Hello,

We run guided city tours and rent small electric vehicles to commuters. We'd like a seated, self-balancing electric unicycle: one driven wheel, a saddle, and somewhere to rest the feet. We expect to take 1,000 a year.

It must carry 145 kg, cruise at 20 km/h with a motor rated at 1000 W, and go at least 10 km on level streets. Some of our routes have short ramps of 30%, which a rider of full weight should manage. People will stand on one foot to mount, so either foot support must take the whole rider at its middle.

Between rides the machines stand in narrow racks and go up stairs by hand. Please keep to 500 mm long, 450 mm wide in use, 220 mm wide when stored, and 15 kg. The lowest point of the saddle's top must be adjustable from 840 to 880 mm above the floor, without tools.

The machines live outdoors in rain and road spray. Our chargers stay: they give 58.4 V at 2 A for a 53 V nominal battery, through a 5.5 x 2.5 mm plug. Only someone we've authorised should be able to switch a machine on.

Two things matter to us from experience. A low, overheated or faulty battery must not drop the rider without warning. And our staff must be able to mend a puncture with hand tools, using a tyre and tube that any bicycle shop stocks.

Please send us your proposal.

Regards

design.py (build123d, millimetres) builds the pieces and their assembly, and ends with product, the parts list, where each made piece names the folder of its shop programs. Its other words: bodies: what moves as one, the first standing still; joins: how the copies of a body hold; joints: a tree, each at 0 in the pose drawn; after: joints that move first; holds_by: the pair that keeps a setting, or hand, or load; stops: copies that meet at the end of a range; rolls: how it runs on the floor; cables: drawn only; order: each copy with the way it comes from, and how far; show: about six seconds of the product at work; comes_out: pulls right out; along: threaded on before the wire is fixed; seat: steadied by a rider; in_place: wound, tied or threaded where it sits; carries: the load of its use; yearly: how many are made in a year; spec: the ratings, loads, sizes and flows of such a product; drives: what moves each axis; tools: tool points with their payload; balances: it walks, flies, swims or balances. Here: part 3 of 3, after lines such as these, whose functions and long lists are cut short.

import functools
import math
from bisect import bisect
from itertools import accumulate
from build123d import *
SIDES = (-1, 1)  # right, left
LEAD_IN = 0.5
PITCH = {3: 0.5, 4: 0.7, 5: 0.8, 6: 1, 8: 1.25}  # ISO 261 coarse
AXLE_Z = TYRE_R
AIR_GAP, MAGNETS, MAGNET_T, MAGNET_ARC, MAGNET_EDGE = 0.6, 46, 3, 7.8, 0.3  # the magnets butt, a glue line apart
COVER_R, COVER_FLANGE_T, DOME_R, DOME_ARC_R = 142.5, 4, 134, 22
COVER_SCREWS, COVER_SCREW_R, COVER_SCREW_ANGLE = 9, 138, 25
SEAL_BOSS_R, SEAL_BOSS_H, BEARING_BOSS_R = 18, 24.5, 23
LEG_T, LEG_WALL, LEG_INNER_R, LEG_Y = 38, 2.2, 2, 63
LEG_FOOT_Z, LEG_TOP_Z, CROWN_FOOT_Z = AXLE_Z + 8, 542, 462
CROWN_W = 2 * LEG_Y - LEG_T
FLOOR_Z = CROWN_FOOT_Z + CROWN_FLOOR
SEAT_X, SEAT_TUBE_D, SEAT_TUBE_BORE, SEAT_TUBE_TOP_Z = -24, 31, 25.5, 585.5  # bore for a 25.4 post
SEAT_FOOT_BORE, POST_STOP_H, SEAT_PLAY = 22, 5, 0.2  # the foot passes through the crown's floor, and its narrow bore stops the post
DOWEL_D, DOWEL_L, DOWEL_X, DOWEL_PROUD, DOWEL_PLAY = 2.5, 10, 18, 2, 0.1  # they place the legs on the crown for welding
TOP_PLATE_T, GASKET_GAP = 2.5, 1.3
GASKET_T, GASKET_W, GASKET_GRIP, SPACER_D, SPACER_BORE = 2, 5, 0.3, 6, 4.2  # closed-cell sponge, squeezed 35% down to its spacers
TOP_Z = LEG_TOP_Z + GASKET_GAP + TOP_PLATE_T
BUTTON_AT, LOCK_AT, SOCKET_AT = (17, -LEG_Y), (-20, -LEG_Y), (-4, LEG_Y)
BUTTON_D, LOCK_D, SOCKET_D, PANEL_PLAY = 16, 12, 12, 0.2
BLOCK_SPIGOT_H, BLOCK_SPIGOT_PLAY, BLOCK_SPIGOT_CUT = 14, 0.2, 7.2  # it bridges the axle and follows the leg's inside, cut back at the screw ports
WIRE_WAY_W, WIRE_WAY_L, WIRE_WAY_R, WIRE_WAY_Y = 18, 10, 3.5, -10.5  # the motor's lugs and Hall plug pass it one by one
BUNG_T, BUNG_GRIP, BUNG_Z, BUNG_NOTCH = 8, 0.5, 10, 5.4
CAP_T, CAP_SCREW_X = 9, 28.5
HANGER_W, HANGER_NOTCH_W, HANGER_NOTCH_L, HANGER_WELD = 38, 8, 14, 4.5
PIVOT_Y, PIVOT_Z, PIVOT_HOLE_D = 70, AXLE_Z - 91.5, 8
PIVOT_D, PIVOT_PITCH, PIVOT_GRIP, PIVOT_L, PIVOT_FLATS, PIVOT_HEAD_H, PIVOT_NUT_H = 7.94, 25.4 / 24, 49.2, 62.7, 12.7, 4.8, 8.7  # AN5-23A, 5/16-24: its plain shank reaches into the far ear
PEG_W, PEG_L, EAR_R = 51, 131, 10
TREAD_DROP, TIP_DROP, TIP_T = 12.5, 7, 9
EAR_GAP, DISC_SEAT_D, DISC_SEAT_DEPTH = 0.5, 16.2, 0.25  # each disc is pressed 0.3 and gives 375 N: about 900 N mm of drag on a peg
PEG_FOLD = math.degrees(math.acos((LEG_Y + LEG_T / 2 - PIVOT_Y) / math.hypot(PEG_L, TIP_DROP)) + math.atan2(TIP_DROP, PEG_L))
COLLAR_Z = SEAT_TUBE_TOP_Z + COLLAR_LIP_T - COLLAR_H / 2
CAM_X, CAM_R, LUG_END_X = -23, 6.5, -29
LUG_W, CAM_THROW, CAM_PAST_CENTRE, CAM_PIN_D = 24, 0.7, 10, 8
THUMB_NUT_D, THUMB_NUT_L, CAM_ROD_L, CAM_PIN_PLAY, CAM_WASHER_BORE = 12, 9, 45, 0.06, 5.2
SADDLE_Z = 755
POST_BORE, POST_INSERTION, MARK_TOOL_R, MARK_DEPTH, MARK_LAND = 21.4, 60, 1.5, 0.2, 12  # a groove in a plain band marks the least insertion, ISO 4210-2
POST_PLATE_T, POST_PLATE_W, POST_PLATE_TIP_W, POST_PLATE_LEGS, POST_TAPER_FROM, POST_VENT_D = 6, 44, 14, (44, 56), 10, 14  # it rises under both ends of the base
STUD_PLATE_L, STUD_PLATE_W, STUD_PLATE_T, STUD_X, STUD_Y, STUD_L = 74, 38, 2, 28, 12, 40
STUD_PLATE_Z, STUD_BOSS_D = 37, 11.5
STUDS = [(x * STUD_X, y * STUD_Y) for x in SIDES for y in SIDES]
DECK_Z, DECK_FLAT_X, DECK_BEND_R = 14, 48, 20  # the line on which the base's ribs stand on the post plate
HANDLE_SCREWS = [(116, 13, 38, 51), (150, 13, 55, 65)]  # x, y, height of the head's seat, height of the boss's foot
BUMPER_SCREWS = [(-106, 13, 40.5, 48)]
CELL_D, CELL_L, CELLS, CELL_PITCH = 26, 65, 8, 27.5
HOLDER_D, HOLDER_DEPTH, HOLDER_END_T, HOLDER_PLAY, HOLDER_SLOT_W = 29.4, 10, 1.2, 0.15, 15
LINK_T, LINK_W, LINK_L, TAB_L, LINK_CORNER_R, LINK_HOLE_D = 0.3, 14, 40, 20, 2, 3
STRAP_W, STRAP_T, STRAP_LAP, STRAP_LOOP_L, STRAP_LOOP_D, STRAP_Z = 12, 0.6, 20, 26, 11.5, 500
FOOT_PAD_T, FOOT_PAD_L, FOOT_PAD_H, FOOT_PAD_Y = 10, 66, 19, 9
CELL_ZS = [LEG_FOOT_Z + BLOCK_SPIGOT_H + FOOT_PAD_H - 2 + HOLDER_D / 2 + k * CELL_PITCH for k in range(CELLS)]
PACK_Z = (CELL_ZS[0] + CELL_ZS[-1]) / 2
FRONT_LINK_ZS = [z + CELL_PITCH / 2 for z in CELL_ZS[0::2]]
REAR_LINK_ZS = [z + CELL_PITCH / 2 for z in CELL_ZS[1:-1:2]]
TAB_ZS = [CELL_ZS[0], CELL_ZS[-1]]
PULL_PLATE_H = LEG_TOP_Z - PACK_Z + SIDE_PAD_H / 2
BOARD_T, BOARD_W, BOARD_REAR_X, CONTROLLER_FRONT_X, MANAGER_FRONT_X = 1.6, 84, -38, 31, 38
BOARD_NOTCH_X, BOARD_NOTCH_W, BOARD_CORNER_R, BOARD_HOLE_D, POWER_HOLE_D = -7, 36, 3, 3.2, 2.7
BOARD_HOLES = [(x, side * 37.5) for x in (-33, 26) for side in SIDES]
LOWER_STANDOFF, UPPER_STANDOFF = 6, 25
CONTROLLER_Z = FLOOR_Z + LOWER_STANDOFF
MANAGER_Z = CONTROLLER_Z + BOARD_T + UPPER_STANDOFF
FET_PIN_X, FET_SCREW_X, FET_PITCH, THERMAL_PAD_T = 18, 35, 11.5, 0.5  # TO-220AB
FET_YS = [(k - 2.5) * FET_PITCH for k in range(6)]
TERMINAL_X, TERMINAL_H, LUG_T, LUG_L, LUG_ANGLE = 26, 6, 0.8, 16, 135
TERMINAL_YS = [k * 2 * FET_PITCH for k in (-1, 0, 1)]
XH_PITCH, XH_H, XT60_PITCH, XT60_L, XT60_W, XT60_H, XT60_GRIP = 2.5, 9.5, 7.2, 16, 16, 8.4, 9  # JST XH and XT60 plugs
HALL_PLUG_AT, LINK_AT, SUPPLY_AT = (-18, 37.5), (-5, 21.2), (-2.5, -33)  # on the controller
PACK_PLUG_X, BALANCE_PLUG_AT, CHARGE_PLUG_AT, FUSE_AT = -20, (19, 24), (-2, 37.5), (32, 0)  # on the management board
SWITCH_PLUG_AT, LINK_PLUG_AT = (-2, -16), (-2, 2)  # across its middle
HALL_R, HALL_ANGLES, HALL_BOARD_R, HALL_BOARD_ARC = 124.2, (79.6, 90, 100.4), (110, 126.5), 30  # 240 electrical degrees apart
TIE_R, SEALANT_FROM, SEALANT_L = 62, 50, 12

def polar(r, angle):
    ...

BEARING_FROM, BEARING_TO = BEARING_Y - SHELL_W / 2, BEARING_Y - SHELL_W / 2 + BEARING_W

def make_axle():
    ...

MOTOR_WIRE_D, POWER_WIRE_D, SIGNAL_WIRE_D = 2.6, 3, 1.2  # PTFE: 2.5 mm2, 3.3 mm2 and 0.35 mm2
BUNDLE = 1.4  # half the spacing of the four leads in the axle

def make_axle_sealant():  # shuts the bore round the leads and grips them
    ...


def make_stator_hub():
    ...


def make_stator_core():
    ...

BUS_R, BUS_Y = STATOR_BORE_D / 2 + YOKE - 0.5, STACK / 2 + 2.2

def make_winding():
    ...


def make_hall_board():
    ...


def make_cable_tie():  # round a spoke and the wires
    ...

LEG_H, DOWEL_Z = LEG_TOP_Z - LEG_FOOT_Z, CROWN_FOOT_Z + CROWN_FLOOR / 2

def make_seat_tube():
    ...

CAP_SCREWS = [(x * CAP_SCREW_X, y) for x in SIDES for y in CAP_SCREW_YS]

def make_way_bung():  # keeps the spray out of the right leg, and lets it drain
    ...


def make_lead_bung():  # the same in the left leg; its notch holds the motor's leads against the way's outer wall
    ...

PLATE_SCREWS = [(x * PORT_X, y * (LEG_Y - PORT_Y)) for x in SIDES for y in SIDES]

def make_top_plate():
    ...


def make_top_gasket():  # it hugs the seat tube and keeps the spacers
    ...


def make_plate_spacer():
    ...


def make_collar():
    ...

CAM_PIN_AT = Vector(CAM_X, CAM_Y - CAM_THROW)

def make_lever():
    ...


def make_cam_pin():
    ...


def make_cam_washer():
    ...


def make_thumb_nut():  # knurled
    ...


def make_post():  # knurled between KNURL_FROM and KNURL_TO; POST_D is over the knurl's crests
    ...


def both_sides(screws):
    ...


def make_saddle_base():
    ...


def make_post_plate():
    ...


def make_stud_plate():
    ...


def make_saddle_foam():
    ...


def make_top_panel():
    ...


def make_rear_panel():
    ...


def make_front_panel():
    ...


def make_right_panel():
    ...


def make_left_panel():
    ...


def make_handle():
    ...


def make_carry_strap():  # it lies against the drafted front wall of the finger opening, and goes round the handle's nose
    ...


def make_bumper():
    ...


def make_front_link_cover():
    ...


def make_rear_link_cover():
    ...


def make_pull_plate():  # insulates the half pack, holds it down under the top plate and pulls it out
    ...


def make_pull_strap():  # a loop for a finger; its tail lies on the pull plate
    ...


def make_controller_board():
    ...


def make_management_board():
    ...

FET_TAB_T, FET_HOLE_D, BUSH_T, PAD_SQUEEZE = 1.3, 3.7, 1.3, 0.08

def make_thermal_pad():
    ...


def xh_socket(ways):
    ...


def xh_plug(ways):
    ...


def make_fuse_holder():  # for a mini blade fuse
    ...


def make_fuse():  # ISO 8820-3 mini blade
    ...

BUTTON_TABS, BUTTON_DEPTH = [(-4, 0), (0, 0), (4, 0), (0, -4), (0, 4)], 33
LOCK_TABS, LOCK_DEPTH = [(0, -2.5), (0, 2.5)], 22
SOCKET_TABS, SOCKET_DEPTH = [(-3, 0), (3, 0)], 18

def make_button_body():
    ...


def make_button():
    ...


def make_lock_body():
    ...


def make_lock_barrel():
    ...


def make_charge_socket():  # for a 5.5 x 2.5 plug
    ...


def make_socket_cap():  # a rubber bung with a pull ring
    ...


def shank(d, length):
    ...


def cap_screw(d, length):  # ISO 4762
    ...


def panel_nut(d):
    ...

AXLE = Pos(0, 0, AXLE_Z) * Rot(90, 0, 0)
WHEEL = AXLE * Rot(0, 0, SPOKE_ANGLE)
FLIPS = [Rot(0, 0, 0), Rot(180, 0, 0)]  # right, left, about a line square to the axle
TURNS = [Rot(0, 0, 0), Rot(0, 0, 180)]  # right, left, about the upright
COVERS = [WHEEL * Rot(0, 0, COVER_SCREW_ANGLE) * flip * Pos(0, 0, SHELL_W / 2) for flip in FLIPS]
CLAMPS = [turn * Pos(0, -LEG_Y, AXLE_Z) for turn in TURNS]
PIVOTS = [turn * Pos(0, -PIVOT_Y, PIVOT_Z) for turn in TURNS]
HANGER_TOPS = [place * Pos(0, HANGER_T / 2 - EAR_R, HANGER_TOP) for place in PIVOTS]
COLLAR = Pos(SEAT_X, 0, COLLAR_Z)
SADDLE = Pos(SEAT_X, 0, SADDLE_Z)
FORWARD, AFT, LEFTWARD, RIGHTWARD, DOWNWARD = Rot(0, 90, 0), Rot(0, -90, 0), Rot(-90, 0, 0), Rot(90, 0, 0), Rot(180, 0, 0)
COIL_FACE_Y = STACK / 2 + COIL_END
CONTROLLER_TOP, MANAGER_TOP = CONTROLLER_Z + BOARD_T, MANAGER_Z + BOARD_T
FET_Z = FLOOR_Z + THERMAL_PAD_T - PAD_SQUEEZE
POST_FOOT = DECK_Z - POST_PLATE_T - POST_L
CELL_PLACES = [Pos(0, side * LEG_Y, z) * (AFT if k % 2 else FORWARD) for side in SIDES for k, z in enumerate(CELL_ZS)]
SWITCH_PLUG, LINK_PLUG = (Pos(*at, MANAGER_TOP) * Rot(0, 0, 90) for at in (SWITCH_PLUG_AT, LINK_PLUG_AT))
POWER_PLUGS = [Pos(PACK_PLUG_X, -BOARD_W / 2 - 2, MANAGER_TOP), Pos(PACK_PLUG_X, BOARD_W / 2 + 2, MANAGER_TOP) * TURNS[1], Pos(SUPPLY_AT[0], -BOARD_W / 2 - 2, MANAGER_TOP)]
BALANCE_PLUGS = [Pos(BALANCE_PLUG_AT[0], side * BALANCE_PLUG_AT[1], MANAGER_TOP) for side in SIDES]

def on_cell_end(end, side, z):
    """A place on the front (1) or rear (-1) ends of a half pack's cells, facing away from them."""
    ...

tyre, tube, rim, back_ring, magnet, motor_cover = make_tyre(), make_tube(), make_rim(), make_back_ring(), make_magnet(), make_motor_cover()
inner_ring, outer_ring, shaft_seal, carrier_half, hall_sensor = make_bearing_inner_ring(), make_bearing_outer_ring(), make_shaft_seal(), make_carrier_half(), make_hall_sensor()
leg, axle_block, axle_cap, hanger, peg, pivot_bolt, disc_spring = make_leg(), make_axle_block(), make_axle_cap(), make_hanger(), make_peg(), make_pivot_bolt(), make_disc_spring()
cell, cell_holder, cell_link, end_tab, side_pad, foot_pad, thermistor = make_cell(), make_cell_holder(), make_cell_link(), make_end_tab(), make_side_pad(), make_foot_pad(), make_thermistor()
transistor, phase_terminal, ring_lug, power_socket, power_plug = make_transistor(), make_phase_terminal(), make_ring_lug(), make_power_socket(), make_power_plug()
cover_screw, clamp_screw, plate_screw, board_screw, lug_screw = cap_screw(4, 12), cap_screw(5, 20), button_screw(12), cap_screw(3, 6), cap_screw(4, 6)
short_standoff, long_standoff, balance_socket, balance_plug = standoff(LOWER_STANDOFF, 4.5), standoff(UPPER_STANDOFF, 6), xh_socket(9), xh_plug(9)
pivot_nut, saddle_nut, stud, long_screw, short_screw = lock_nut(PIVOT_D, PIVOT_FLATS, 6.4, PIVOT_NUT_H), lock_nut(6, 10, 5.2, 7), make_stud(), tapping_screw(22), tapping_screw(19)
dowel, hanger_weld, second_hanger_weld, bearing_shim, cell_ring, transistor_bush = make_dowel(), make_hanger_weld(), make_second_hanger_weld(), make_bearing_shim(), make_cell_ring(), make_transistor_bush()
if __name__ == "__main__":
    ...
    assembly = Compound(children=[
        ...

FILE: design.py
        *[turn * Pos(side * DOWEL_X, -CROWN_W / 2 - DOWEL_PROUD, DOWEL_Z) * LEFTWARD * dowel for turn in TURNS for side in SIDES],  # Leg dowel
        Pos(SEAT_X, 0, CROWN_FOOT_Z) * make_seat_tube(),  # Seat tube-1
        *[place * axle_block for place in CLAMPS],  # Axle block
        *[place * axle_cap for place in CLAMPS],  # Axle cap
        CLAMPS[0] * Pos(0, WIRE_WAY_Y, BUNG_Z) * make_way_bung(),  # Way bung-1
        CLAMPS[1] * Pos(0, WIRE_WAY_Y, BUNG_Z) * make_lead_bung(),  # Lead bung-1
        *[place * Pos(x, y, -CAP_T) * DOWNWARD * clamp_screw for place in CLAMPS for x, y in CAP_SCREWS],  # Clamp screw
        *[place * hanger for place in PIVOTS],  # Hanger
        *[place * hanger_weld for place in HANGER_TOPS],  # Hanger weld
        *[place * second_hanger_weld for place in HANGER_TOPS],  # Second hanger weld
        *[place * peg for place in PIVOTS],  # Peg
        *[Pos(PEG_W / 2, side * PIVOT_Y, PIVOT_Z) * FORWARD * pivot_bolt for side in SIDES],  # Pivot bolt
        *[Pos(-PEG_W / 2, side * PIVOT_Y, PIVOT_Z) * AFT * pivot_nut for side in SIDES],  # Pivot nut
        *[Pos(end * (HANGER_W / 2 - DISC_SEAT_DEPTH), side * PIVOT_Y, PIVOT_Z) * Rot(0, end * 90, 0) * disc_spring for side in SIDES for end in SIDES],  # Disc spring
        Pos(0, 0, LEG_TOP_Z + GASKET_GAP - GASKET_T) * make_top_gasket(),  # Top gasket-1
        *[Pos(x, y, LEG_TOP_Z) * make_plate_spacer() for x, y in PLATE_SCREWS],  # Plate spacer
        Pos(0, 0, TOP_Z - TOP_PLATE_T) * make_top_plate(),  # Top plate-1
        *[Pos(x, y, TOP_Z) * plate_screw for x, y in PLATE_SCREWS],  # Plate screw
        Pos(*BUTTON_AT, TOP_Z) * make_button_body(),  # Button switch-1
        Pos(*BUTTON_AT, TOP_Z) * make_button(),  # Button-1
        Pos(*BUTTON_AT, TOP_Z) * panel_nut(BUTTON_D),  # Button nut-1
        Pos(*LOCK_AT, TOP_Z) * make_lock_body(),  # Key switch-1
        Pos(*LOCK_AT, TOP_Z) * make_lock_barrel(),  # Key barrel-1
        Pos(*LOCK_AT, TOP_Z) * panel_nut(LOCK_D),  # Key switch nut-1
        Pos(*SOCKET_AT, TOP_Z) * make_charge_socket(),  # Charge socket-1
        Pos(*SOCKET_AT, TOP_Z) * panel_nut(SOCKET_D),  # Charge socket nut-1
        Pos(*SOCKET_AT, TOP_Z) * make_socket_cap(),  # Socket cap-1

        AXLE * make_axle(),  # Axle-1
        AXLE * Pos(0, 0, -SEALANT_FROM) * make_axle_sealant(),  # Axle sealant-1
        AXLE * make_stator_hub(),  # Stator hub-1
        *[AXLE * flip * carrier_half for flip in FLIPS],  # Carrier half
        AXLE * make_stator_core(),  # Stator core-1
        AXLE * make_winding(),  # Stator winding-1
        AXLE * Rot(0, 180, 0) * Pos(0, 0, COIL_FACE_Y) * make_hall_board(),  # Hall board-1
        *[AXLE * Rot(0, 0, angle) * Pos(HALL_R, 0, -COIL_FACE_Y) * hall_sensor for angle in HALL_ANGLES],  # Hall sensor
        AXLE * Pos(0, TIE_R, 0) * make_cable_tie(),  # Cable tie-1
        *[place * Pos(0, 0, BEARING_FROM) * bearing_shim for place in COVERS],  # Bearing shim
        *[place * Pos(0, 0, BEARING_FROM) * inner_ring for place in COVERS],  # Bearing inner ring
        *[place * Pos(0, 0, BEARING_FROM) * outer_ring for place in COVERS],  # Bearing outer ring
        *[place * Pos(0, 0, SEAL_BOSS_H - LEAD_IN) * DOWNWARD * shaft_seal for place in COVERS],  # Shaft seal
        WHEEL * rim,  # Rim-1
        WHEEL * back_ring,  # Back ring-1
        *[WHEEL * place * magnet for place in PolarLocations(0, MAGNETS)],  # Magnet
        *[place * motor_cover for place in COVERS],  # Motor cover
        *[place * Pos(0, 0, COVER_FLANGE_T) * spot * cover_screw for place in COVERS for spot in PolarLocations(COVER_SCREW_R, COVER_SCREWS)],  # Cover screw
        WHEEL * tube,  # Inner tube-1
        WHEEL * tyre,  # Tyre-1

        *[place * cell for place in CELL_PLACES],  # Cell
        *[place * Pos(0, 0, CELL_L / 2) * cell_ring for place in CELL_PLACES],  # Cell ring
        *[on_cell_end(end, side, PACK_Z) * DOWNWARD * cell_holder for side in SIDES for end in SIDES],  # Cell holder
        *[on_cell_end(end, side, z) * cell_link for side in SIDES for end, heights in ((-1, REAR_LINK_ZS), (1, FRONT_LINK_ZS)) for z in heights],  # Cell link
        *[on_cell_end(-1, side, z) * end_tab for side in SIDES for z in TAB_ZS],  # End tab
        *[on_cell_end(1, side, PACK_Z) * Pos(0, 0, HOLDER_END_T) * make_front_link_cover() for side in SIDES],  # Front link cover
        *[on_cell_end(-1, side, PACK_Z) * Pos(0, 0, HOLDER_END_T) * make_rear_link_cover() for side in SIDES],  # Rear link cover
        *[Pos(0, side * LEG_Y, CELL_ZS[-1]) * thermistor for side in SIDES],  # Thermistor
        *[turn * Pos(0, HOLDER_D / 2 - 0.05 - LEG_Y, PACK_Z) * LEFTWARD * side_pad for turn in TURNS],  # Side pad
        *[turn * Pos(0, -HOLDER_D / 2 - LEG_Y, LEG_TOP_Z - PULL_PLATE_H / 2) * RIGHTWARD * make_pull_plate() for turn in TURNS],  # Pull plate

        *[turn * Pos(0, -HOLDER_D / 2 - LEG_Y, STRAP_Z) * make_pull_strap() for turn in TURNS],  # Pull strap
        *[turn * Pos(0, FOOT_PAD_Y - LEG_Y, LEG_FOOT_Z + BLOCK_SPIGOT_H + FOOT_PAD_H / 2) * RIGHTWARD * foot_pad for turn in TURNS],  # Foot pad

        Pos(0, 0, FLOOR_Z) * make_thermal_pad(),  # Thermal pad-1
        *[Pos(x, y, FLOOR_Z) * short_standoff for x, y in BOARD_HOLES],  # Short standoff
        Pos(0, 0, CONTROLLER_Z) * make_controller_board(),  # Controller board-1
        *[Pos(FET_SCREW_X, y, FET_Z) * transistor for y in FET_YS],  # Transistor
        *[Pos(FET_SCREW_X, y, FET_Z + FET_TAB_T) * transistor_bush for y in FET_YS],  # Transistor bush
        *[Pos(FET_SCREW_X, y, FET_Z + FET_TAB_T + BUSH_T) * cap_screw(3, 8) for y in FET_YS],  # Transistor screw
        *[Pos(TERMINAL_X, y, CONTROLLER_TOP) * phase_terminal for y in TERMINAL_YS],  # Phase terminal
        *[Pos(TERMINAL_X, y, CONTROLLER_TOP + TERMINAL_H) * Rot(0, 0, LUG_ANGLE) * ring_lug for y in TERMINAL_YS],  # Ring lug
        *[Pos(TERMINAL_X, y, CONTROLLER_TOP + TERMINAL_H + LUG_T) * lug_screw for y in TERMINAL_YS],  # Lug screw
        Pos(*HALL_PLUG_AT, CONTROLLER_TOP) * xh_socket(6),  # Hall socket-1
        Pos(*HALL_PLUG_AT, CONTROLLER_TOP) * xh_plug(6),  # Hall plug-1
        *[Pos(x, y, CONTROLLER_TOP) * long_standoff for x, y in BOARD_HOLES],  # Long standoff
        Pos(0, 0, MANAGER_Z) * make_management_board(),  # Management board-1
        *[Pos(x, y, MANAGER_TOP) * board_screw for x, y in BOARD_HOLES],  # Board screw
        *[place * power_socket for place in POWER_PLUGS],  # Power socket
        *[place * power_plug for place in POWER_PLUGS],  # Power plug
        *[place * balance_socket for place in BALANCE_PLUGS],  # Balance socket
        *[place * balance_plug for place in BALANCE_PLUGS],  # Balance plug
        Pos(*CHARGE_PLUG_AT, MANAGER_TOP) * xh_socket(2),  # Charge lead socket-1
        Pos(*CHARGE_PLUG_AT, MANAGER_TOP) * xh_plug(2),  # Charge lead plug-1
        SWITCH_PLUG * xh_socket(4),  # Switch socket-1
        SWITCH_PLUG * xh_plug(4),  # Switch plug-1
        LINK_PLUG * xh_socket(7),  # Link socket-1
        LINK_PLUG * xh_plug(7),  # Link plug-1
        Pos(*FUSE_AT, MANAGER_TOP) * make_fuse_holder(),  # Fuse holder-1
        Pos(*FUSE_AT, MANAGER_TOP) * make_fuse(),  # Fuse-1

        COLLAR * make_collar(),  # Collar-1
        COLLAR * make_lever(),  # Lever-1
        COLLAR * Pos(CAM_PIN_AT) * make_cam_pin(),  # Cam pin-1
        COLLAR * Pos(CAM_X, -LUG_W / 2) * RIGHTWARD * make_cam_washer(),  # Cam washer-1
        COLLAR * Pos(CAM_PIN_AT) * Pos(0, CAM_ROD_L - 3) * LEFTWARD * shank(5, CAM_ROD_L),  # Cam rod-1
        COLLAR * Pos(CAM_X, LUG_W / 2) * LEFTWARD * make_thumb_nut(),  # Thumb nut-1
        SADDLE * Pos(0, 0, POST_FOOT) * make_post(),  # Post-1
        SADDLE * make_post_plate(),  # Post plate-1
        SADDLE * make_saddle_base(),  # Saddle base-1
        SADDLE * Pos(0, 0, STUD_PLATE_Z) * make_stud_plate(),  # Stud plate-1
        *[SADDLE * Pos(x, y, STUD_PLATE_Z + STUD_PLATE_T) * DOWNWARD * stud for x, y in STUDS],  # Saddle stud
        *[SADDLE * Pos(x, y, DECK_Z - POST_PLATE_T) * DOWNWARD * saddle_nut for x, y in STUDS],  # Saddle nut
        SADDLE * make_saddle_foam(),  # Saddle foam-1
        SADDLE * make_top_panel(),  # Top panel-1
        SADDLE * make_right_panel(),  # Right panel-1
        SADDLE * make_left_panel(),  # Left panel-1
        SADDLE * make_rear_panel(),  # Rear panel-1
        SADDLE * make_front_panel(),  # Front panel-1
        SADDLE * make_handle(),  # Handle-1
        SADDLE * make_bumper(),  # Bumper-1
        SADDLE * make_carry_strap(),  # Carry strap-1
        *[SADDLE * Pos(x, y, seat) * DOWNWARD * long_screw for x, y, seat, foot in both_sides(HANDLE_SCREWS[:1])],  # Handle root screw
        *[SADDLE * Pos(x, y, seat) * DOWNWARD * short_screw for x, y, seat, foot in both_sides(HANDLE_SCREWS[1:])],  # Handle screw
        *[SADDLE * Pos(x, y, seat) * DOWNWARD * short_screw for x, y, seat, foot in both_sides(BUMPER_SCREWS)],  # Bumper screw
    ])


# ---------------------------------------------------------------- wiring
def wire(d, colour, *corners):
    """A wire on the frame through the corners, each rounded to just over three diameters."""
    points, radius = [Vector(*corner) for corner in corners], 3.15 * d
    ways = [(b - a).normalized() for a, b in zip(points, points[1:])]
    through = [(points[0], ways[0])]
    for corner, before, after in zip(points[1:], ways, ways[1:]):
        back = radius * math.tan(math.radians(before.get_angle(after)) / 2)
        through += [(corner - before * back, before), (corner + after * back, after)]
    through.append((points[-1], ways[-1]))
    spaced = [spot for k, spot in enumerate(through) if k == 0 or (spot[0] - through[k - 1][0]).length > 0.5]
    return {"d": d, "finish": colour + " rubber", "through": [["frame", [round(v, 2) for v in at], [round(v, 3) for v in way]] for at, way in spaced]}


PACK_TOP = CELL_ZS[-1] + HOLDER_D / 2
LOOP_Z, CROSS_Z = LEG_TOP_Z - 12, PACK_TOP + 11  # heights at which leads pass under the top plate, and over the half packs
UNDER_Z, RISER_X, RISER_Y, DROP_X = LEG_FOOT_Z + BLOCK_SPIGOT_H + 10, 37.5, LEG_Y + 7, 9.6  # the motor's four leads, as one bundle in the left leg
MOTOR_LEADS = [("yellow", 1, -1), ("green", -1, 1), ("blue", -1, -1), ("white", 1, 1)]  # colour and place in the axle: three phases, and the six-core Hall lead


def motor_lead(k):
    """In one length from the winding or the Hall board: by the tie on the carrier's spoke, out through the axle, up the block's way, under the half pack and up its front, to the controller.
    The loop over the half pack lets the wheel drop 60 for a change of tube, and is drawn back from above."""
    colour, fore, up = MOTOR_LEADS[k]
    bus, board_y, a, b = polar(BUS_R - 1.5, 106 + 7 * k), COIL_FACE_Y + BOARD_T, fore * BUNDLE, up * BUNDLE
    from_bus = [(bus.X, BUS_Y, AXLE_Z + bus.Y), (bus.X * 0.75, BUS_Y + 1.5, AXLE_Z + bus.Y * 0.88)]
    from_board = [(0, board_y + 0.5, AXLE_Z + HALL_BOARD_R[0] + 2.5), (0, board_y + 3, AXLE_Z + HALL_BOARD_R[0] - 12)]
    way_y, y, lane = LEG_Y - WIRE_WAY_Y + (WIRE_WAY_L - BUNG_NOTCH) / 2 - b, RISER_Y - b, DROP_X - a
    in_motor = [*(from_bus if k < 3 else from_board), (a, 10 + b, AXLE_Z + TIE_R + 14), (a, 10 + b, AXLE_Z + b), (a, way_y, AXLE_Z + b)]
    in_leg = [(a, way_y, UNDER_Z - a), (RISER_X + a, y, UNDER_Z - a), (RISER_X + a, y, LOOP_Z + a), (lane, y, LOOP_Z + a), (lane, y, CROSS_Z + b)]
    if k == 3:
        in_crown = [(lane, CROWN_W / 2 + 10, CROSS_Z + b), (*HALL_PLUG_AT, CROSS_Z + b), (*HALL_PLUG_AT, CONTROLLER_TOP + XH_H)]
    else:
        lug, low = Vector(TERMINAL_X, TERMINAL_YS[k]) + polar(LUG_L, LUG_ANGLE), CONTROLLER_TOP + TERMINAL_H + 2
        turn_y = lug.Y + lug.X - lane
        in_crown = [(lane, turn_y + 16, CROSS_Z + b), (lane, turn_y, low), (lug.X, lug.Y, low)]
    return wire(MOTOR_WIRE_D, colour, *in_motor, *in_leg, *in_crown)


def pack_leads(side):
    """Plus from the top tab and minus from the bottom tab, to the half pack's XT60 plug."""
    z, y, tab_x = MANAGER_TOP + XT60_H / 2, side * (BOARD_W / 2 + 2 + XT60_GRIP), -CELL_L / 2 - LINK_T
    for colour, pole, lane, tab_z in (("red", 1, 0.5, TAB_ZS[1]), ("black", -1, 4, TAB_ZS[0])):
        x, down = PACK_PLUG_X + side * pole * XT60_PITCH / 2, side * (LEG_Y + lane)
        yield wire(POWER_WIRE_D, colour, (x, y, z), (x, down, z), (tab_x - 5, down, CROSS_Z), (tab_x - 5, down, tab_z + 5), (tab_x - 0.5, side * LEG_Y, tab_z))


def balance_leads(side):
    """A tap from each link, and the thermistor's pair, to the nine-way plug."""
    links = sorted([(z, 1) for z in FRONT_LINK_ZS] + [(z, -1) for z in REAR_LINK_ZS])
    top, low, drop_y, plug_y = MANAGER_TOP + XH_H + 5, PACK_TOP + 0.9, side * (CROWN_W / 2 + 6), side * BALANCE_PLUG_AT[1]
    for k in range(9):
        x, drop_x = BALANCE_PLUG_AT[0] + (k - 4) * XH_PITCH, 13.5 + 1.5 * k
        start = [(x, plug_y, MANAGER_TOP + XH_H), (x, plug_y, top), (drop_x, drop_y, top), (drop_x, drop_y, low + 1)]
        if k < len(links):
            z, end = links[k]
            lane, face = side * (LEG_Y - 6 + 1.5 * (k // 2)), end * (CELL_L / 2 + LINK_T)
            over, down = (face + end * 2.5, lane, low + 1), (face + end * 2.5, lane, z + 13)
            yield wire(SIGNAL_WIRE_D, "blue", *start, over, down, (face + end * 2.5, side * LEG_Y, z + 3), (face + end * 0.3, side * LEG_Y, z))
        else:
            lane, bead = side * (LEG_Y + 2 * k - 15), CELL_ZS[-1] + CELL_D / 2 + 1
            yield wire(SIGNAL_WIRE_D, "black", *start, (16, lane, bead + 1), (5, lane, bead))


def supply_leads():
    """From the management board's output plug down to the controller."""
    z, y, low = MANAGER_TOP + XT60_H / 2, -(BOARD_W / 2 + 2 + XT60_GRIP), PACK_TOP + 4.2
    for colour, pole in (("red", 1), ("black", -1)):
        x = SUPPLY_AT[0] + pole * XT60_PITCH / 2
        yield wire(POWER_WIRE_D, colour, (x, y, z), (x, -LEG_Y, z), (x, -LEG_Y, low), (x, SUPPLY_AT[1], low), (x, SUPPLY_AT[1], CONTROLLER_TOP))


def link_lead():
    """Seven cores from the management board's plug, down through the corner of its notch, to the controller."""
    top, corner = MANAGER_TOP + XH_H + 8.5, (BOARD_NOTCH_X - 2.8, BOARD_NOTCH_W / 2 - 1.5)
    return wire(MOTOR_WIRE_D, "grey", (*LINK_PLUG_AT, MANAGER_TOP + XH_H), (*LINK_PLUG_AT, top), (*corner, top), (*corner, CROSS_Z), (*LINK_AT, CONTROLLER_TOP + 8), (*LINK_AT, CONTROLLER_TOP))


def panel_leads():
    """Key and button in series, the button's lamp, and the charge socket's pair; their slack lets the top plate be lifted off the seat tube and unplugged."""
    def tab(at, offset, depth):
        return (at[0] + offset[0], at[1] + offset[1], TOP_Z - depth)
    key_in, key_out = (tab(LOCK_AT, offset, LOCK_DEPTH) for offset in LOCK_TABS)
    common, _, contact, lamp_plus, lamp_minus = (tab(BUTTON_AT, offset, BUTTON_DEPTH) for offset in BUTTON_TABS)
    for k, (colour, end) in enumerate((("red", key_in), ("orange", contact), ("yellow", lamp_plus), ("black", lamp_minus))):
        x, y, z, cross = SWITCH_PLUG_AT[0], SWITCH_PLUG_AT[1] + (k - 1.5) * XH_PITCH, LOOP_Z + 5, 24.5 + 1.5 * k
        down, under = (cross + 6, end[1]) if k else (end[0] + 10, end[1]), end[2] - 5 - 1.5 * k
        yield wire(SIGNAL_WIRE_D, colour, (x, y, MANAGER_TOP + XH_H), (x, y, z), (cross, y, z), (cross, -CROWN_W / 2 - 5 * bool(k), z), (*down, z), (*down, under), (*end[:2], under), end)
    yield wire(SIGNAL_WIRE_D, "red", key_out, (*key_out[:2], key_out[2] - 5), (5, -LEG_Y, key_out[2] - 5), (5, -LEG_Y, common[2] - 6), (*common[:2], common[2] - 6), common)
    for k, (colour, offset) in enumerate(zip(("red", "black"), SOCKET_TABS)):
        x, y, z, end, far, near = CHARGE_PLUG_AT[0] + (k - 0.5) * XH_PITCH, CHARGE_PLUG_AT[1], LOOP_Z + 2 * k, tab(SOCKET_AT, offset, SOCKET_DEPTH), -CROWN_W / 12, CROWN_W / 2 + 10
        yield wire(SIGNAL_WIRE_D, colour, (x, y, MANAGER_TOP + XH_H), (x, y, z), (x, far, z), (x + 8, far, z), (x + 8, near, z), (x + 8, near, end[2] - 6), (*end[:2], end[2] - 6), end)


# ---------------------------------------------------------------- product
def copies(name, last=1, first=1):
    return [f"{name}-{k}" for k in range(first, last + 1)]


def made(folder, material, finish, **more):
    return {"folder": folder, "material": material, "finish": finish, **more}


def unit(name, material, finish, grams, **more):
    return {"bought": name, "material": material, "finish": finish, "grams": grams, **more}


def thread(male, d, pitch, start, end):
    return {"male": male, "d": d, "pitch": pitch, "from": [0, 0, start], "to": [0, 0, end]}


def put(names, way=None, travel=0):
    return {"put": [names] if isinstance(names, str) else names, **({"from": way, "travel": travel} if way else {})}


UP, DOWN, FORE, BACK, LEFT, RIGHT = [0, 0, 1], [0, 0, -1], [1, 0, 0], [-1, 0, 0], [0, 1, 0], [0, -1, 0]
ALLOY, FRAME_COAT, BLACK_PLASTIC, WHITE_PLASTIC = "aluminium 6061-T6", "#1c1c1e paint", "black plastic", "white plastic"
STATOR = "wound brushless motor stator 250 x 25, 51 slots, 53 V 1000 W, 41 N m"
SADDLE_COVER = "sewn unicycle saddle cover, five panels"
PUSH_BUTTON = "panel push button 16 mm, latching, raised, 3 A, lit 12 V, IP67 with sealing ring"
KEY_SWITCH = "panel key switch 12 mm, 2 positions, maintained, 1 A, IP65 with sealing ring"
CHARGE_SOCKET = "DC panel socket 5.5 x 2.5, 12 mm barrel, 60 V 5 A, IP67 with sealing ring and rubber cap"
PANELS = ["Top panel-1", "Right panel-1", "Left panel-1", "Rear panel-1", "Front panel-1"]
MANAGER_PARTS = [*copies("Power socket", 3), *copies("Balance socket", 2), "Charge lead socket-1", "Switch socket-1", "Link socket-1", "Fuse holder-1"]
NUT_FROM, NUT_TO = -TOP_PLATE_T, -TOP_PLATE_T - 3
LEVER_OPEN, SEAT_DOWN = 180, CROWN_FOOT_Z + POST_STOP_H - SADDLE_Z - POST_FOOT
SEAT_UP = SEAT_TUBE_TOP_Z - SADDLE_Z - POST_FOOT - POST_INSERTION


def half_pack_joins(k):
    cells, links, tabs = copies("Cell", 8 * k + 8, 8 * k + 1), copies("Cell link", 7 * k + 7, 7 * k + 1), copies("End tab", 2 * k + 2, 2 * k + 1)
    pairs = [(1, 2), (3, 4), (5, 6), (0, 1), (2, 3), (4, 5), (6, 7)]
    holders, flanks = copies("Cell holder", 2 * k + 2, 2 * k + 1), (f"Side pad-{k + 1}", f"Pull plate-{k + 1}")
    return [*[[link, cells[i], "weld"] for link, pair in zip(links, pairs) for i in pair], [tabs[0], cells[0], "weld"], [tabs[1], cells[-1], "weld"],  # laser spots
            *[[holder, one, "glue"] for holder in holders for one in cells], [f"Thermistor-{k + 1}", cells[-1], "glue"],
            *[[ring, one, "glue"] for ring, one in zip(copies("Cell ring", 8 * k + 8, 8 * k + 1), cells)],
            *[[f"{end} link cover-{k + 1}", holder, "glue"] for end, holder in zip(("Rear", "Front"), holders)],
            *[[flank, holder, "glue"] for flank in flanks for holder in holders], [f"Pull strap-{k + 1}", flanks[1], "glue"], [f"Foot pad-{k + 1}", f"Axle block-{k + 1}", "glue"]]


def half_pack_steps(k, name, inward, outward):
    cells, rings = copies("Cell", 8 * k + 8, 8 * k + 1), copies("Cell ring", 8 * k + 8, 8 * k + 1)
    return {"group": name, "steps": [
        put(f"Cell holder-{2 * k + 1}"), put(rings[1::2], FORE, 20), put(cells, FORE, 20), put(rings[0::2], FORE, 10), put(f"Cell holder-{2 * k + 2}", FORE, 20),
        put(copies("Cell link", 7 * k + 3, 7 * k + 1) + copies("End tab", 2 * k + 2, 2 * k + 1), BACK, 10), put(copies("Cell link", 7 * k + 7, 7 * k + 4), FORE, 10),
        put(f"Rear link cover-{k + 1}", BACK, 10), put(f"Front link cover-{k + 1}", FORE, 10),
        put(f"Thermistor-{k + 1}", UP, 10), put(f"Side pad-{k + 1}", inward, 10), put(f"Pull plate-{k + 1}", outward, 10), put(f"Pull strap-{k + 1}", UP, 70)]}


def cover_steps(k, name, inward, outward):
    return {"group": name, "steps": [put(f"Motor cover-{k}"), put([f"Bearing outer ring-{k}", f"Bearing inner ring-{k}"], inward, 40), put(f"Shaft seal-{k}", outward, 15)]}


def peg_steps(k):
    return [put(f"Disc spring-{2 * k - 1}", BACK, 10), put(f"Disc spring-{2 * k}", FORE, 10), put(f"Peg-{k}", DOWN, 30), put(f"Pivot bolt-{k}", FORE, 65), put(f"Pivot nut-{k}", BACK, 15)]


product = {
    "name": "Seated self-balancing electric unicycle",
    "yearly": 1000,
    "pieces": {
        "Crown": made("crown", ALLOY, FRAME_COAT),
        "Leg": made("leg", ALLOY, FRAME_COAT),
        "Seat tube": made("seat_tube", ALLOY, FRAME_COAT),
        "Axle block": made("axle_block", ALLOY, FRAME_COAT),
        "Axle cap": made("axle_cap", ALLOY, FRAME_COAT),
        "Hanger": made("hanger", ALLOY, FRAME_COAT),
        "Peg": made("peg", ALLOY, "aluminium"),
        "Top plate": made("top_plate", "aluminium 5052-H32", FRAME_COAT),
        "Top gasket": made("top_gasket", "foam", "black foam"),  # self-adhesive EPDM sponge
        "Plate spacer": made("plate_spacer", ALLOY, "aluminium"),
        "Axle": made("axle", "alloy steel 42CrMo4", "blackened steel"),
        "Stator hub": made("stator_hub", "mild steel S235", "blackened steel"),
        "Carrier half": made("carrier_half", "steel DC01", "blackened steel"),
        "Rim": made("rim", "aluminium A356", "aluminium"),  # A356-T6, solution treated and aged before it is turned
        "Back ring": made("back_ring", "mild steel S235", "zinc steel"),
        "Motor cover": made("motor_cover", "aluminium A380", "#2a2a2c paint"),
        "Cell holder": made("cell_holder", "PC-ABS V0", BLACK_PLASTIC),
        "Cell link": made("cell_link", "copper", "copper"),
        "End tab": made("end_tab", "copper", "copper"),
        "Front link cover": made("front_link_cover", "PC V0", BLACK_PLASTIC),
        "Rear link cover": made("rear_link_cover", "PC V0", BLACK_PLASTIC),
        "Way bung": made("way_bung", "foam", "black foam"),
        "Lead bung": made("lead_bung", "foam", "black foam"),
        "Side pad": made("side_pad", "foam", "dark grey foam"),
        "Pull plate": made("pull_plate", "PC V0", BLACK_PLASTIC),
        "Foot pad": made("foot_pad", "foam", "dark grey foam"),
        "Thermal pad": made("thermal_pad", "silicone", "grey rubber"),
        "Controller board": made("controller_board", "FR4", "green plastic"),
        "Management board": made("management_board", "FR4", "green plastic"),
        "Hall board": made("hall_board", "FR4", "green plastic"),
        "Collar": made("collar", ALLOY, "#161616 paint"),
        "Lever": made("lever", ALLOY, "#161616 paint"),
        "Cam pin": made("cam_pin", "alloy steel 42CrMo4", "nickel", threads=[{"male": False, "d": 5, "pitch": PITCH[5], "from": [0, -CAM_PIN_D / 2, 0], "to": [0, CAM_PIN_D / 2, 0]}]),
        "Cam washer": made("cam_washer", "brass C360", "brass"),
        "Thumb nut": made("thumb_nut", "stainless steel 303", "stainless steel", threads=[thread(False, 5, PITCH[5], 0, THUMB_NUT_L)]),
        "Post": made("post", "structural steel S355", "chrome"),
        "Post plate": made("post_plate", "structural steel S355", "chrome"),
        "Saddle base": made("saddle_base", "PA6-GF30", BLACK_PLASTIC),
        "Stud plate": made("stud_plate", "mild steel S235", "zinc steel"),
        "Saddle foam": made("saddle_foam", "foam", "black foam"),
        "Handle": made("handle", "PP", "#2c2c2e plastic"),
        "Bumper": made("bumper", "PP", "#3a3a3c plastic"),
        "Tyre": unit("bicycle tyre 47-355 (18 x 2.0), block tread", "rubber", "black rubber", 480),
        "Inner tube": unit("inner tube 18 x 1.75-2.125 with bent Schrader valve", "rubber", "black rubber", 130),
        "Stator core": unit(STATOR, "electrical steel M400-50A", "steel", 1490),
        "Stator winding": unit(STATOR, "copper", "copper", 650),
        "Magnet": unit("arc magnet N38SH 25 x 17 x 3, nickel plated", "neodymium", "nickel", 9.6),
        "Hall sensor": unit("Hall latch sensor SS41F, TO-92S", "epoxy", BLACK_PLASTIC, 0.1),
        "Axle sealant": unit("neutral-cure silicone sealant", "silicone", "black rubber", 0.3),
        "Cable tie": unit("cable tie 3.6 x 150", "PA6", BLACK_PLASTIC, 0.5, flexible=True),
        "Hanger weld": unit("TIG filler rod ER4643", ALLOY, FRAME_COAT, 1.8),
        "Second hanger weld": unit("TIG filler rod ER4643", ALLOY, FRAME_COAT, 1.8),
        "Bearing shim": unit("shim ring DIN 988 17 x 24 x 0.2", "spring steel", "steel", 0.35),
        "Bearing inner ring": {"bought": "BEARING 6203"},  # 2RS, clearance C3
        "Bearing outer ring": {"bought": "BEARING 6203"},
        "Shaft seal": unit("rotary shaft seal 17 x 30 x 7, type A, nbr", "rubber", "black rubber", 7.4),
        "Cell": unit("lithium iron phosphate cell 26650, 3.3 V, 2.5 Ah, 50 A", "mild steel S235", "green plastic", 76),
        "Cell ring": unit("self-adhesive fish-paper insulating ring, size 26650, 0.4 thick", "card", "green plastic", 0.14),
        "Pull strap": unit("sewn polyester webbing pull loop, 12 wide", "fabric", "red fabric", 0.7),
        "Thermistor": unit("NTC thermistor 10k with leads", "epoxy", BLACK_PLASTIC, 0.3),
        "Transistor": unit("power MOSFET 100 V 120 A, 2.3 milliohm, TO-220AB", "copper", BLACK_PLASTIC, 2),
        "Transistor bush": unit("insulating shoulder bush for TO-220, M3", "PPS-GF40", BLACK_PLASTIC, 0.05),
        "Phase terminal": unit("solder-down screw terminal M4, 50 A", "brass", "brass", 2, threads=[thread(False, 4, PITCH[4], TERMINAL_H, 0)]),
        "Ring lug": unit("short-barrel cable lug for M4, 2.5 mm2, sleeved", "copper", "blue plastic", 0.8),
        "Hall socket": unit("JST XH board socket, 6 ways", "PA6", WHITE_PLASTIC, 0.6),
        "Hall plug": unit("JST XH plug, 6 ways", "PA6", WHITE_PLASTIC, 0.5),
        "Switch socket": unit("JST XH board socket, 4 ways", "PA6", WHITE_PLASTIC, 0.4),
        "Switch plug": unit("JST XH plug, 4 ways", "PA6", WHITE_PLASTIC, 0.3),
        "Link socket": unit("JST XH board socket, 7 ways", "PA6", WHITE_PLASTIC, 0.7),
        "Link plug": unit("JST XH plug, 7 ways", "PA6", WHITE_PLASTIC, 0.6),
        "Balance socket": unit("JST XH board socket, 9 ways", "PA6", WHITE_PLASTIC, 0.9),
        "Balance plug": unit("JST XH plug, 9 ways", "PA6", WHITE_PLASTIC, 0.7),
        "Charge lead socket": unit("JST XH board socket, 2 ways", "PA6", WHITE_PLASTIC, 0.2),
        "Charge lead plug": unit("JST XH plug, 2 ways", "PA6", WHITE_PLASTIC, 0.2),
        "Power socket": unit("XT60PW board socket, 60 A", "PA6", "yellow plastic", 4),
        "Power plug": unit("XT60 plug, 60 A", "PA6", "yellow plastic", 4),
        "Fuse holder": unit("board holder for a mini blade fuse, 30 A", "PA6", BLACK_PLASTIC, 1.5),
        "Fuse": unit("mini blade fuse 30 A, 80 V DC", "PA6", "green plastic", 0.6),
        "Button switch": unit(PUSH_BUTTON, "stainless steel 304", "stainless steel", 13.7, threads=[thread(True, BUTTON_D, 1, 0, -11)]),
        "Button": unit(PUSH_BUTTON, "stainless steel 304", "stainless steel", 2.3),
        "Button nut": unit(PUSH_BUTTON, "brass", "nickel", 2.4, threads=[thread(False, BUTTON_D, 1, NUT_FROM, NUT_TO)]),
        "Key switch": unit(KEY_SWITCH, "zinc", "chrome", 9, threads=[thread(True, LOCK_D, 0.75, 0, -11)]),
        "Key barrel": unit(KEY_SWITCH, "brass", "chrome", 3),
        "Key switch nut": unit(KEY_SWITCH, "brass", "nickel", 1.4, threads=[thread(False, LOCK_D, 0.75, NUT_FROM, NUT_TO)]),
        "Charge socket": unit(CHARGE_SOCKET, "brass", BLACK_PLASTIC, 6, threads=[thread(True, SOCKET_D, 0.75, 0, -11)]),
        "Charge socket nut": unit(CHARGE_SOCKET, "brass", "nickel", 1.4, threads=[thread(False, SOCKET_D, 0.75, NUT_FROM, NUT_TO)]),
        "Socket cap": unit(CHARGE_SOCKET, "rubber", "black rubber", 0.5),
        "Top panel": unit(SADDLE_COVER, "leather", "#242426 leather", 16),
        "Right panel": unit(SADDLE_COVER, "leather", "#242426 leather", 12),
        "Left panel": unit(SADDLE_COVER, "leather", "#242426 leather", 12),
        "Rear panel": unit(SADDLE_COVER, "fabric", "#161618 fabric", 12),
        "Front panel": unit(SADDLE_COVER, "fabric", "#161618 fabric", 7),
        "Carry strap": unit("polyester webbing strap 25 x 1.5 with acetal three-bar slide, 500 N", "fabric", "#161618 fabric", 10, flexible=True),
        "Short standoff": unit("male-female hexagon standoff M3 x 6 + 4.5", "brass", "brass", 1.3, threads=[thread(True, 3, PITCH[3], 0, -4.5), thread(False, 3, PITCH[3], LOWER_STANDOFF, LOWER_STANDOFF - 5)]),
        "Long standoff": unit("male-female hexagon standoff M3 x 25 + 6", "brass", "brass", 5.4, threads=[thread(True, 3, PITCH[3], 0, -6), thread(False, 3, PITCH[3], UPPER_STANDOFF, UPPER_STANDOFF - 5)]),
        "Leg dowel": {"bought": "ISO2338 2.5x10"},
        "Clamp screw": {"bought": "ISO4762 M5x20", "finish": "zinc steel"},  # 8.8 at 4 N m, 17 kN a side, half of which squeezes the axle's flats; these and the cover screws take medium thread locker
        "Cover screw": {"bought": "ISO4762 M4x12", "finish": "zinc steel"},
        "Plate screw": {"bought": "ISO7380 M4x12", "finish": "blackened steel"},
        "Board screw": {"bought": "ISO4762 M3x6"},
        "Transistor screw": {"bought": "ISO4762 M3x8"},  # once they are tight, tabs and heads are brushed with the board's lacquer
        "Lug screw": {"bought": "ISO4762 M4x6"},
        "Pivot bolt": unit("hexagon bolt AN5-23A, 5/16-24, plain shank 49 long", "alloy steel 42CrMo4", "zinc steel", 29, threads=[thread(True, PIVOT_D, PIVOT_PITCH, -PIVOT_GRIP, -PIVOT_L)]),  # greased
        "Pivot nut": unit("nylon-insert lock nut AN365-524, 5/16-24", "mild steel S235", "zinc steel", 5, threads=[thread(False, PIVOT_D, PIVOT_PITCH, 0, PIVOT_NUT_H)]),
        "Disc spring": unit("disc spring DIN 2093 B, 16 x 8.2 x 0.6, 410 N", "stainless spring steel 301", "stainless steel", 0.7, flexible=True),
        "Cam rod": {"bought": "ROD M5x45"},  # grade 8.8; shut, it pulls 3 kN; cam, pin and washer take MoS2 grease, so that 80 N on the lever shuts it
        "Saddle stud": {"bought": "STUD M6x40"},
        "Saddle nut": {"bought": "ISO7040 M6"},
        "Handle root screw": {"bought": "TAPPING 4.2x22"},
        "Handle screw": {"bought": "TAPPING 4.2x19"},
        "Bumper screw": {"bought": "TAPPING 4.2x19"},
    },
    "bodies": {  # the frame also pitches about the axle, which is the wheel's hinge
        "frame": ["Crown-1"],
        "wheel": ["Rim-1", "Back ring-1", *copies("Magnet", MAGNETS), *copies("Motor cover", 2), *copies("Cover screw", 2 * COVER_SCREWS), *copies("Bearing outer ring", 2), *copies("Shaft seal", 2), "Inner tube-1", "Tyre-1"],
        "right peg": ["Peg-1", "Pivot bolt-1", "Pivot nut-1"],
        "left peg": ["Peg-2", "Pivot bolt-2", "Pivot nut-2"],
        "lever": ["Lever-1"],
        "seat": ["Post-1", "Post plate-1", "Saddle base-1", "Stud plate-1", *copies("Saddle stud", 4), *copies("Saddle nut", 4), "Saddle foam-1", *PANELS, "Handle-1", "Bumper-1", "Carry strap-1",
                 *copies("Handle root screw", 2), *copies("Handle screw", 2), *copies("Bumper screw", 2)],
        "button": ["Button-1"],
        "key": ["Key barrel-1"],
    },
    "joins": [
        ["Seat tube-1", "Crown-1", "weld"],  # TIG, as the frame's other seams: all round from below, which seals it; a 5 fillet on the floor; and a 3 fillet up each rear edge of the square to the wall
        *[[one, "Crown-1", "press"] for one in copies("Leg dowel", 4)],
        *[[a + k, b + k, "weld"] for a, b in (("Axle block", "Leg"), ("Hanger", "Axle cap")) for k in ("-1", "-2")],
        *[[bead + k, other + k, "weld"] for bead in ("Hanger weld", "Second hanger weld") for other in ("Hanger", "Axle cap") for k in ("-1", "-2")],
        *[[leg_copy, "Crown-1", "weld"] for leg_copy in copies("Leg", 2)],
        ["Stator hub-1", "Axle-1", "weld"],  # MIG
        *[[half, "Stator hub-1", "weld"] for half in copies("Carrier half", 2)],
        ["Carrier half-1", "Carrier half-2", "weld"],  # spot welds
        *[["Stator core-1", half, "press"] for half in copies("Carrier half", 2)],  # the keys carry the torque
        ["Axle sealant-1", "Axle-1", "glue"],
        ["Hall board-1", "Stator winding-1", "glue"],
        *[[sensor, other, how] for sensor in copies("Hall sensor", 3) for other, how in (("Hall board-1", "solder"), ("Stator core-1", "glue"))],
        ["Cable tie-1", "Carrier half-1", "tie"],
        ["Way bung-1", "Axle block-1", "press"],
        ["Lead bung-1", "Axle block-2", "press"],
        *[[f"{name}-{k}", f"Motor cover-{k}", "press"] for name in ("Bearing outer ring", "Shaft seal") for k in (1, 2)],
        ["Back ring-1", "Rim-1", "press"],  # shrunk onto the knurl
        ["Top gasket-1", "Top plate-1", "glue"],
        *[[one, "Top gasket-1", "press"] for one in copies("Plate spacer", 4)],
        *[[one, "Back ring-1", "glue"] for one in copies("Magnet", MAGNETS)],
        ["Tyre-1", "Rim-1", "press"],  # the air holds the beads on their seats
        *half_pack_joins(0), *half_pack_joins(1),
        *[[one, "Controller board-1", "solder"] for one in (*copies("Transistor", 6), *copies("Phase terminal", 3), "Hall socket-1")],
        *[[one, "Management board-1", "solder"] for one in MANAGER_PARTS],
        *[[f"{name} plug-{k + 1}", f"{name} socket-{k + 1}", "press"] for name, count in (("Hall", 1), ("Switch", 1), ("Link", 1), ("Balance", 2), ("Charge lead", 1), ("Power", 3)) for k in range(count)],  # sprung contacts grip them
        ["Fuse-1", "Fuse holder-1", "press"],
        ["Socket cap-1", "Charge socket-1", "press"],
        ["Collar-1", "Seat tube-1", "clamp"],
        *[[one, "Collar-1", "clamp"] for one in ("Cam washer-1", "Thumb nut-1")],  # the cam draws them against the lugs; with the lever open they are free and the nut is set by hand
        ["Cam rod-1", "Cam pin-1", "glue"],  # thread locker
        ["Post plate-1", "Post-1", "weld"],  # TIG
        *[[one, "Stud plate-1", "press"] for one in copies("Saddle stud", 4)],
        ["Saddle foam-1", "Saddle base-1", "glue"],
        *[[panel, "Saddle foam-1", "glue"] for panel in PANELS],  # the hem is glued to the base's skirt as well
        ["Carry strap-1", "Handle-1", "tie"],
    ],
    "joints": [
        {"name": "wheel", "type": "hinge", "on": "frame", "moves": "wheel", "at": [0, 0, AXLE_Z], "axis": LEFT},
        {"name": "right peg", "type": "hinge", "on": "frame", "moves": "right peg", "at": [0, -PIVOT_Y, PIVOT_Z], "axis": BACK, "range": [0, PEG_FOLD], "holds_by": ["Disc spring-1", "Peg-1"]},
        {"name": "left peg", "type": "hinge", "on": "frame", "moves": "left peg", "at": [0, PIVOT_Y, PIVOT_Z], "axis": FORE, "range": [0, PEG_FOLD], "holds_by": ["Disc spring-3", "Peg-2"]},
        {"name": "lever", "type": "hinge", "on": "frame", "moves": "lever", "at": [SEAT_X + CAM_X, CAM_PIN_AT.Y, COLLAR_Z], "axis": DOWN, "range": [0, LEVER_OPEN], "holds_by": ["Cam washer-1", "Lever-1"]},
        {"name": "seat", "type": "slide", "on": "frame", "moves": "seat", "at": [SEAT_X, 0, COLLAR_Z], "axis": UP, "range": [SEAT_DOWN, SEAT_UP], "after": {"lever": 100}, "comes_out": True, "holds_by": ["Collar-1", "Post-1"]},  # the collar grips through the slit seat tube
        {"name": "button", "type": "slide", "on": "frame", "moves": "button", "at": [*BUTTON_AT, TOP_Z], "axis": DOWN, "range": [0, 2.5]},
        {"name": "key", "type": "hinge", "on": "frame", "moves": "key", "at": [*LOCK_AT, TOP_Z], "axis": DOWN, "range": [0, 90]},
    ],
    "stops": [
        *[{"joint": joint, "at": at, "between": [f"Peg-{k}", f"{other}-{k}"]} for k, joint in ((1, "right peg"), (2, "left peg")) for at, other in ((0, "Hanger"), (PEG_FOLD, "Leg"))],
        {"joint": "lever", "at": 0, "between": ["Lever-1", "Collar-1"]},
        {"joint": "seat", "at": SEAT_DOWN, "between": ["Post-1", "Seat tube-1"]},
    ],
    "drives": [{"joint": "wheel", "by": ["Stator core-1", "Back ring-1"], "rated": 41, "peak": 100, "speed": 1740}],  # 1000 W at 20 km/h; 25 km/h at most; it brakes into the cells
    "tools": [{"on": "Top panel-1", "at": [SEAT_X + 15, 0, SADDLE_Z + 78], "payload_kg": 145}],
    "balances": True,
    "rolls": {"along": FORE, "wheels": [["wheel", "Tyre-1"]], "driven_by": "wheel"},
    "carries": [{"on": ["Saddle base-1"], "newtons": 1420}],  # the rider, through cover and foam

    # Pack, 53 V (40 to 58.4), 19 A rated, 30 A peak: two half packs, XT60 plugs, series link, 30 A fuse and shunt on the management board; XT60 plug and 3.3 mm2 leads to the controller.
    # No switch lies in this path, so nothing but the fuse can take away the torque that balances and brakes.
    # Cell taps and thermistors: one nine-way plug a half pack to four protectors, which balance the cells and judge each of them and both temperatures.
    # Link, by the seven-way plug: their verdicts, "may drive" and "may charge", and the charger's presence go to the controller; a broken core reads as "no".
    # For a cell under 2.5 V, a cell over 3.8 V in braking, a pack under 46 V, too hot or too cold, or a hot bridge or winding, it sounds the buzzer, tilts the rider back, slows to a stop and only then switches off.
    # Charge, 58.4 V 2 A: panel socket, two-way plug, then a P-channel transistor that only "may charge" turns on, diode and fuse in the charger's own plus, where they cannot stand in the way of braking; 10k across the socket.
    # Converter, 53 V 0.1 A: from the bus by its own fuse. Key switch and push button in series, by the four-way plug and the link, start it with one pulse; then the microcontroller holds it on, and reads them as an input.
    # With either open for half a second it cuts the drive, at once when standing and after the tilt-back when riding. It also lets go for a flat cell or after five idle minutes, with both left on; the controller then draws 40 uA.
    # 12 V, 0.2 A: three gate drivers, the buzzer and the button's lamp. 5 V: Hall sensors. 3.3 V: microcontroller, gyro and accelerometer, and the shunt's amplifier, which reads 160 A either way and trips the bridge at 120.
    # Motor, 24 A rms at rated torque and 59 A rms (83 A crest) for seconds: six 120 A transistors, five bus capacitors for 20 A of ripple, three M4 terminals, ring lugs, and unbroken 2.5 mm2 leads down the left leg and through the axle.
    # Hall sensors and winding thermistor: six-core lead, by the same way, to the six-way plug.
    "cables": [
        *map(motor_lead, range(4)),
        *pack_leads(-1), *pack_leads(1), *balance_leads(-1), *balance_leads(1), *supply_leads(), link_lead(), *panel_leads(),
    ],
    "order": [
        put("Crown-1"), put("Seat tube-1", UP, 90), put(copies("Leg dowel", 2), RIGHT, 15), put(copies("Leg dowel", 4, 3), LEFT, 15),
        put("Leg-1", RIGHT, 20), put("Leg-2", LEFT, 20), put(copies("Axle block", 2), DOWN, 20),  # the welded frame is now heat treated, machined and coated
        {"group": "stator", "steps": [
            put("Stator hub-1"), put("Carrier half-1", LEFT, 20), put("Carrier half-2", LEFT, 20), put("Axle-1", RIGHT, 80), put(["Stator core-1", "Stator winding-1"], LEFT, 35),
            {"group": "sensor board", "steps": [put("Hall board-1"), put(copies("Hall sensor", 3), RIGHT, 15)]}, put("@sensor board", LEFT, 15),
            {"put": ["Cable tie-1"], "in_place": "tied"}, {"put": ["Axle sealant-1"], "in_place": "poured"}, put("Bearing shim-1", RIGHT, 50), put("Bearing shim-2", LEFT, 50)]},  # grease keeps the shims
        cover_steps(1, "right cover", LEFT, RIGHT),
        cover_steps(2, "left cover", RIGHT, LEFT),
        {"group": "wheel", "steps": [
            put("Rim-1"), put("Back ring-1", RIGHT, 35), *[put(copies("Magnet", MAGNETS)[pole::2], LEFT, 35) for pole in (0, 1)],  # the north poles, then the south poles between them
            put("@right cover", RIGHT, 20), put(copies("Cover screw", COVER_SCREWS), RIGHT, 20), put("@stator", LEFT, 95),
            put("@left cover", LEFT, 60), put(copies("Cover screw", 2 * COVER_SCREWS, COVER_SCREWS + 1), LEFT, 20),
            {"put": ["Inner tube-1"], "in_place": "threaded"}, {"put": ["Tyre-1"], "in_place": "opened"}]},  # the tube goes in slack between the first bead and the second
        put(["Way bung-1", "Lead bung-1"], DOWN, 25), put("@wheel", DOWN, 240),  # the motor's leads are first fed up the empty left leg, and drawn on from above as the axle goes home
        *[step for k, name, ends in ((1, "right lower frame", (FORE, BACK)), (2, "left lower frame", (BACK, FORE))) for step in (
            {"group": name, "steps": [put(f"Axle cap-{k}"), put(f"Hanger-{k}", DOWN, 20), put(f"Hanger weld-{k}", ends[0], 45), put(f"Second hanger weld-{k}", ends[1], 45)]},
            put("@" + name, DOWN, 20), put(copies("Clamp screw", 4 * k, 4 * k - 3), DOWN, 25))],
        *peg_steps(1), *peg_steps(2),
        put(copies("Foot pad", 2), UP, 310),
        half_pack_steps(0, "right half pack", LEFT, RIGHT), put("@right half pack", UP, 290),
        half_pack_steps(1, "left half pack", RIGHT, LEFT), put("@left half pack", UP, 290),
        put("Thermal pad-1", UP, 80), put(copies("Short standoff", 4), UP, 85),
        {"group": "controller", "steps": [put("Controller board-1"), put(copies("Transistor", 6), DOWN, 10), put([*copies("Phase terminal", 3), "Hall socket-1"], UP, 10)]},
        put("@controller", UP, 125), put(copies("Transistor bush", 6), UP, 85), put(copies("Transistor screw", 6), UP, 85), put(copies("Long standoff", 4), UP, 80),
        put([*copies("Ring lug", 3), "Hall plug-1"], UP, 70), put(copies("Lug screw", 3), UP, 70),
        {"group": "management", "steps": [put("Management board-1"), put(MANAGER_PARTS, UP, 10)]},
        put("@management", UP, 85), put(copies("Board screw", 4), UP, 45),
        {"put": ["Power plug-1", "Power plug-3"], "path": [[0, -10, 0], [0, 0, 40]]}, {"put": ["Power plug-2"], "path": [[0, 10, 0], [0, 0, 40]]},
        put([*copies("Balance plug", 2), "Link plug-1", "Fuse-1"], UP, 40),
        {"group": "top", "steps": [put("Top plate-1"), put("Top gasket-1", DOWN, 10), put(copies("Plate spacer", 4), DOWN, 10),
                                   put(["Button switch-1", "Button-1"], UP, 40), put(["Key switch-1", "Key barrel-1"], UP, 30), put("Charge socket-1", UP, 25),
                                   put(["Button nut-1", "Key switch nut-1", "Charge socket nut-1"], DOWN, 35), put("Socket cap-1", UP, 10)]},
        put(["Switch plug-1", "Charge lead plug-1"], UP, 40), put("@top", UP, 80), put(copies("Plate screw", 4), UP, 15),
        put("Collar-1", UP, 20),
        {"group": "cam", "steps": [put("Lever-1"), put("Cam pin-1", UP, 20), put("Cam rod-1", LEFT, 25), put("Cam washer-1", LEFT, 40)]},
        put("@cam", RIGHT, 45), put("Thumb nut-1", LEFT, 15),
        {"group": "saddle", "steps": [
            put("Saddle base-1"), {"group": "studded plate", "steps": [put("Stud plate-1"), put(copies("Saddle stud", 4), UP, 42)]}, put("@studded plate", UP, 80),
            put(["Handle-1", "Bumper-1"], UP, 50), put([*copies("Handle root screw", 2), *copies("Handle screw", 2), *copies("Bumper screw", 2)], DOWN, 50),
            {"group": "pad", "steps": [put("Saddle foam-1"), {"put": PANELS, "in_place": "opened"}]}, put("@pad", UP, 120),
            {"put": ["Carry strap-1"], "in_place": "tied"}]},
        {"group": "seat", "steps": [put("Post-1"), put("Post plate-1", UP, 10), put("@saddle", UP, 30), put(copies("Saddle nut", 4), DOWN, 20)]},
        put("@seat", UP, 125),
    ],
    "show": [
        {"move": {"lever": 120, "right peg": PEG_FOLD, "left peg": PEG_FOLD}, "seconds": 0.8},
        {"move": {"seat": 45}, "seconds": 0.7},
        {"move": {"lever": 0, "right peg": 0, "left peg": 0}, "seconds": 0.8},
        {"move": {"key": 90, "button": 2.5}, "seconds": 0.3},
        {"move": {"wheel": 360}, "seconds": 2},
        {"move": {"wheel": 0}, "seconds": 1.8},
    ],
    "spec": {
        "grams": 12200, "size": [457, 403, None], "volts": 53, "watts": 1000,
        "loads": [{"on": "Peg-1", "newtons": 1420, "way": DOWN, "at": [0, -PIVOT_Y - PEG_L / 2, PIVOT_Z - TIP_DROP]}],  # the whole rider on one peg
    },
}
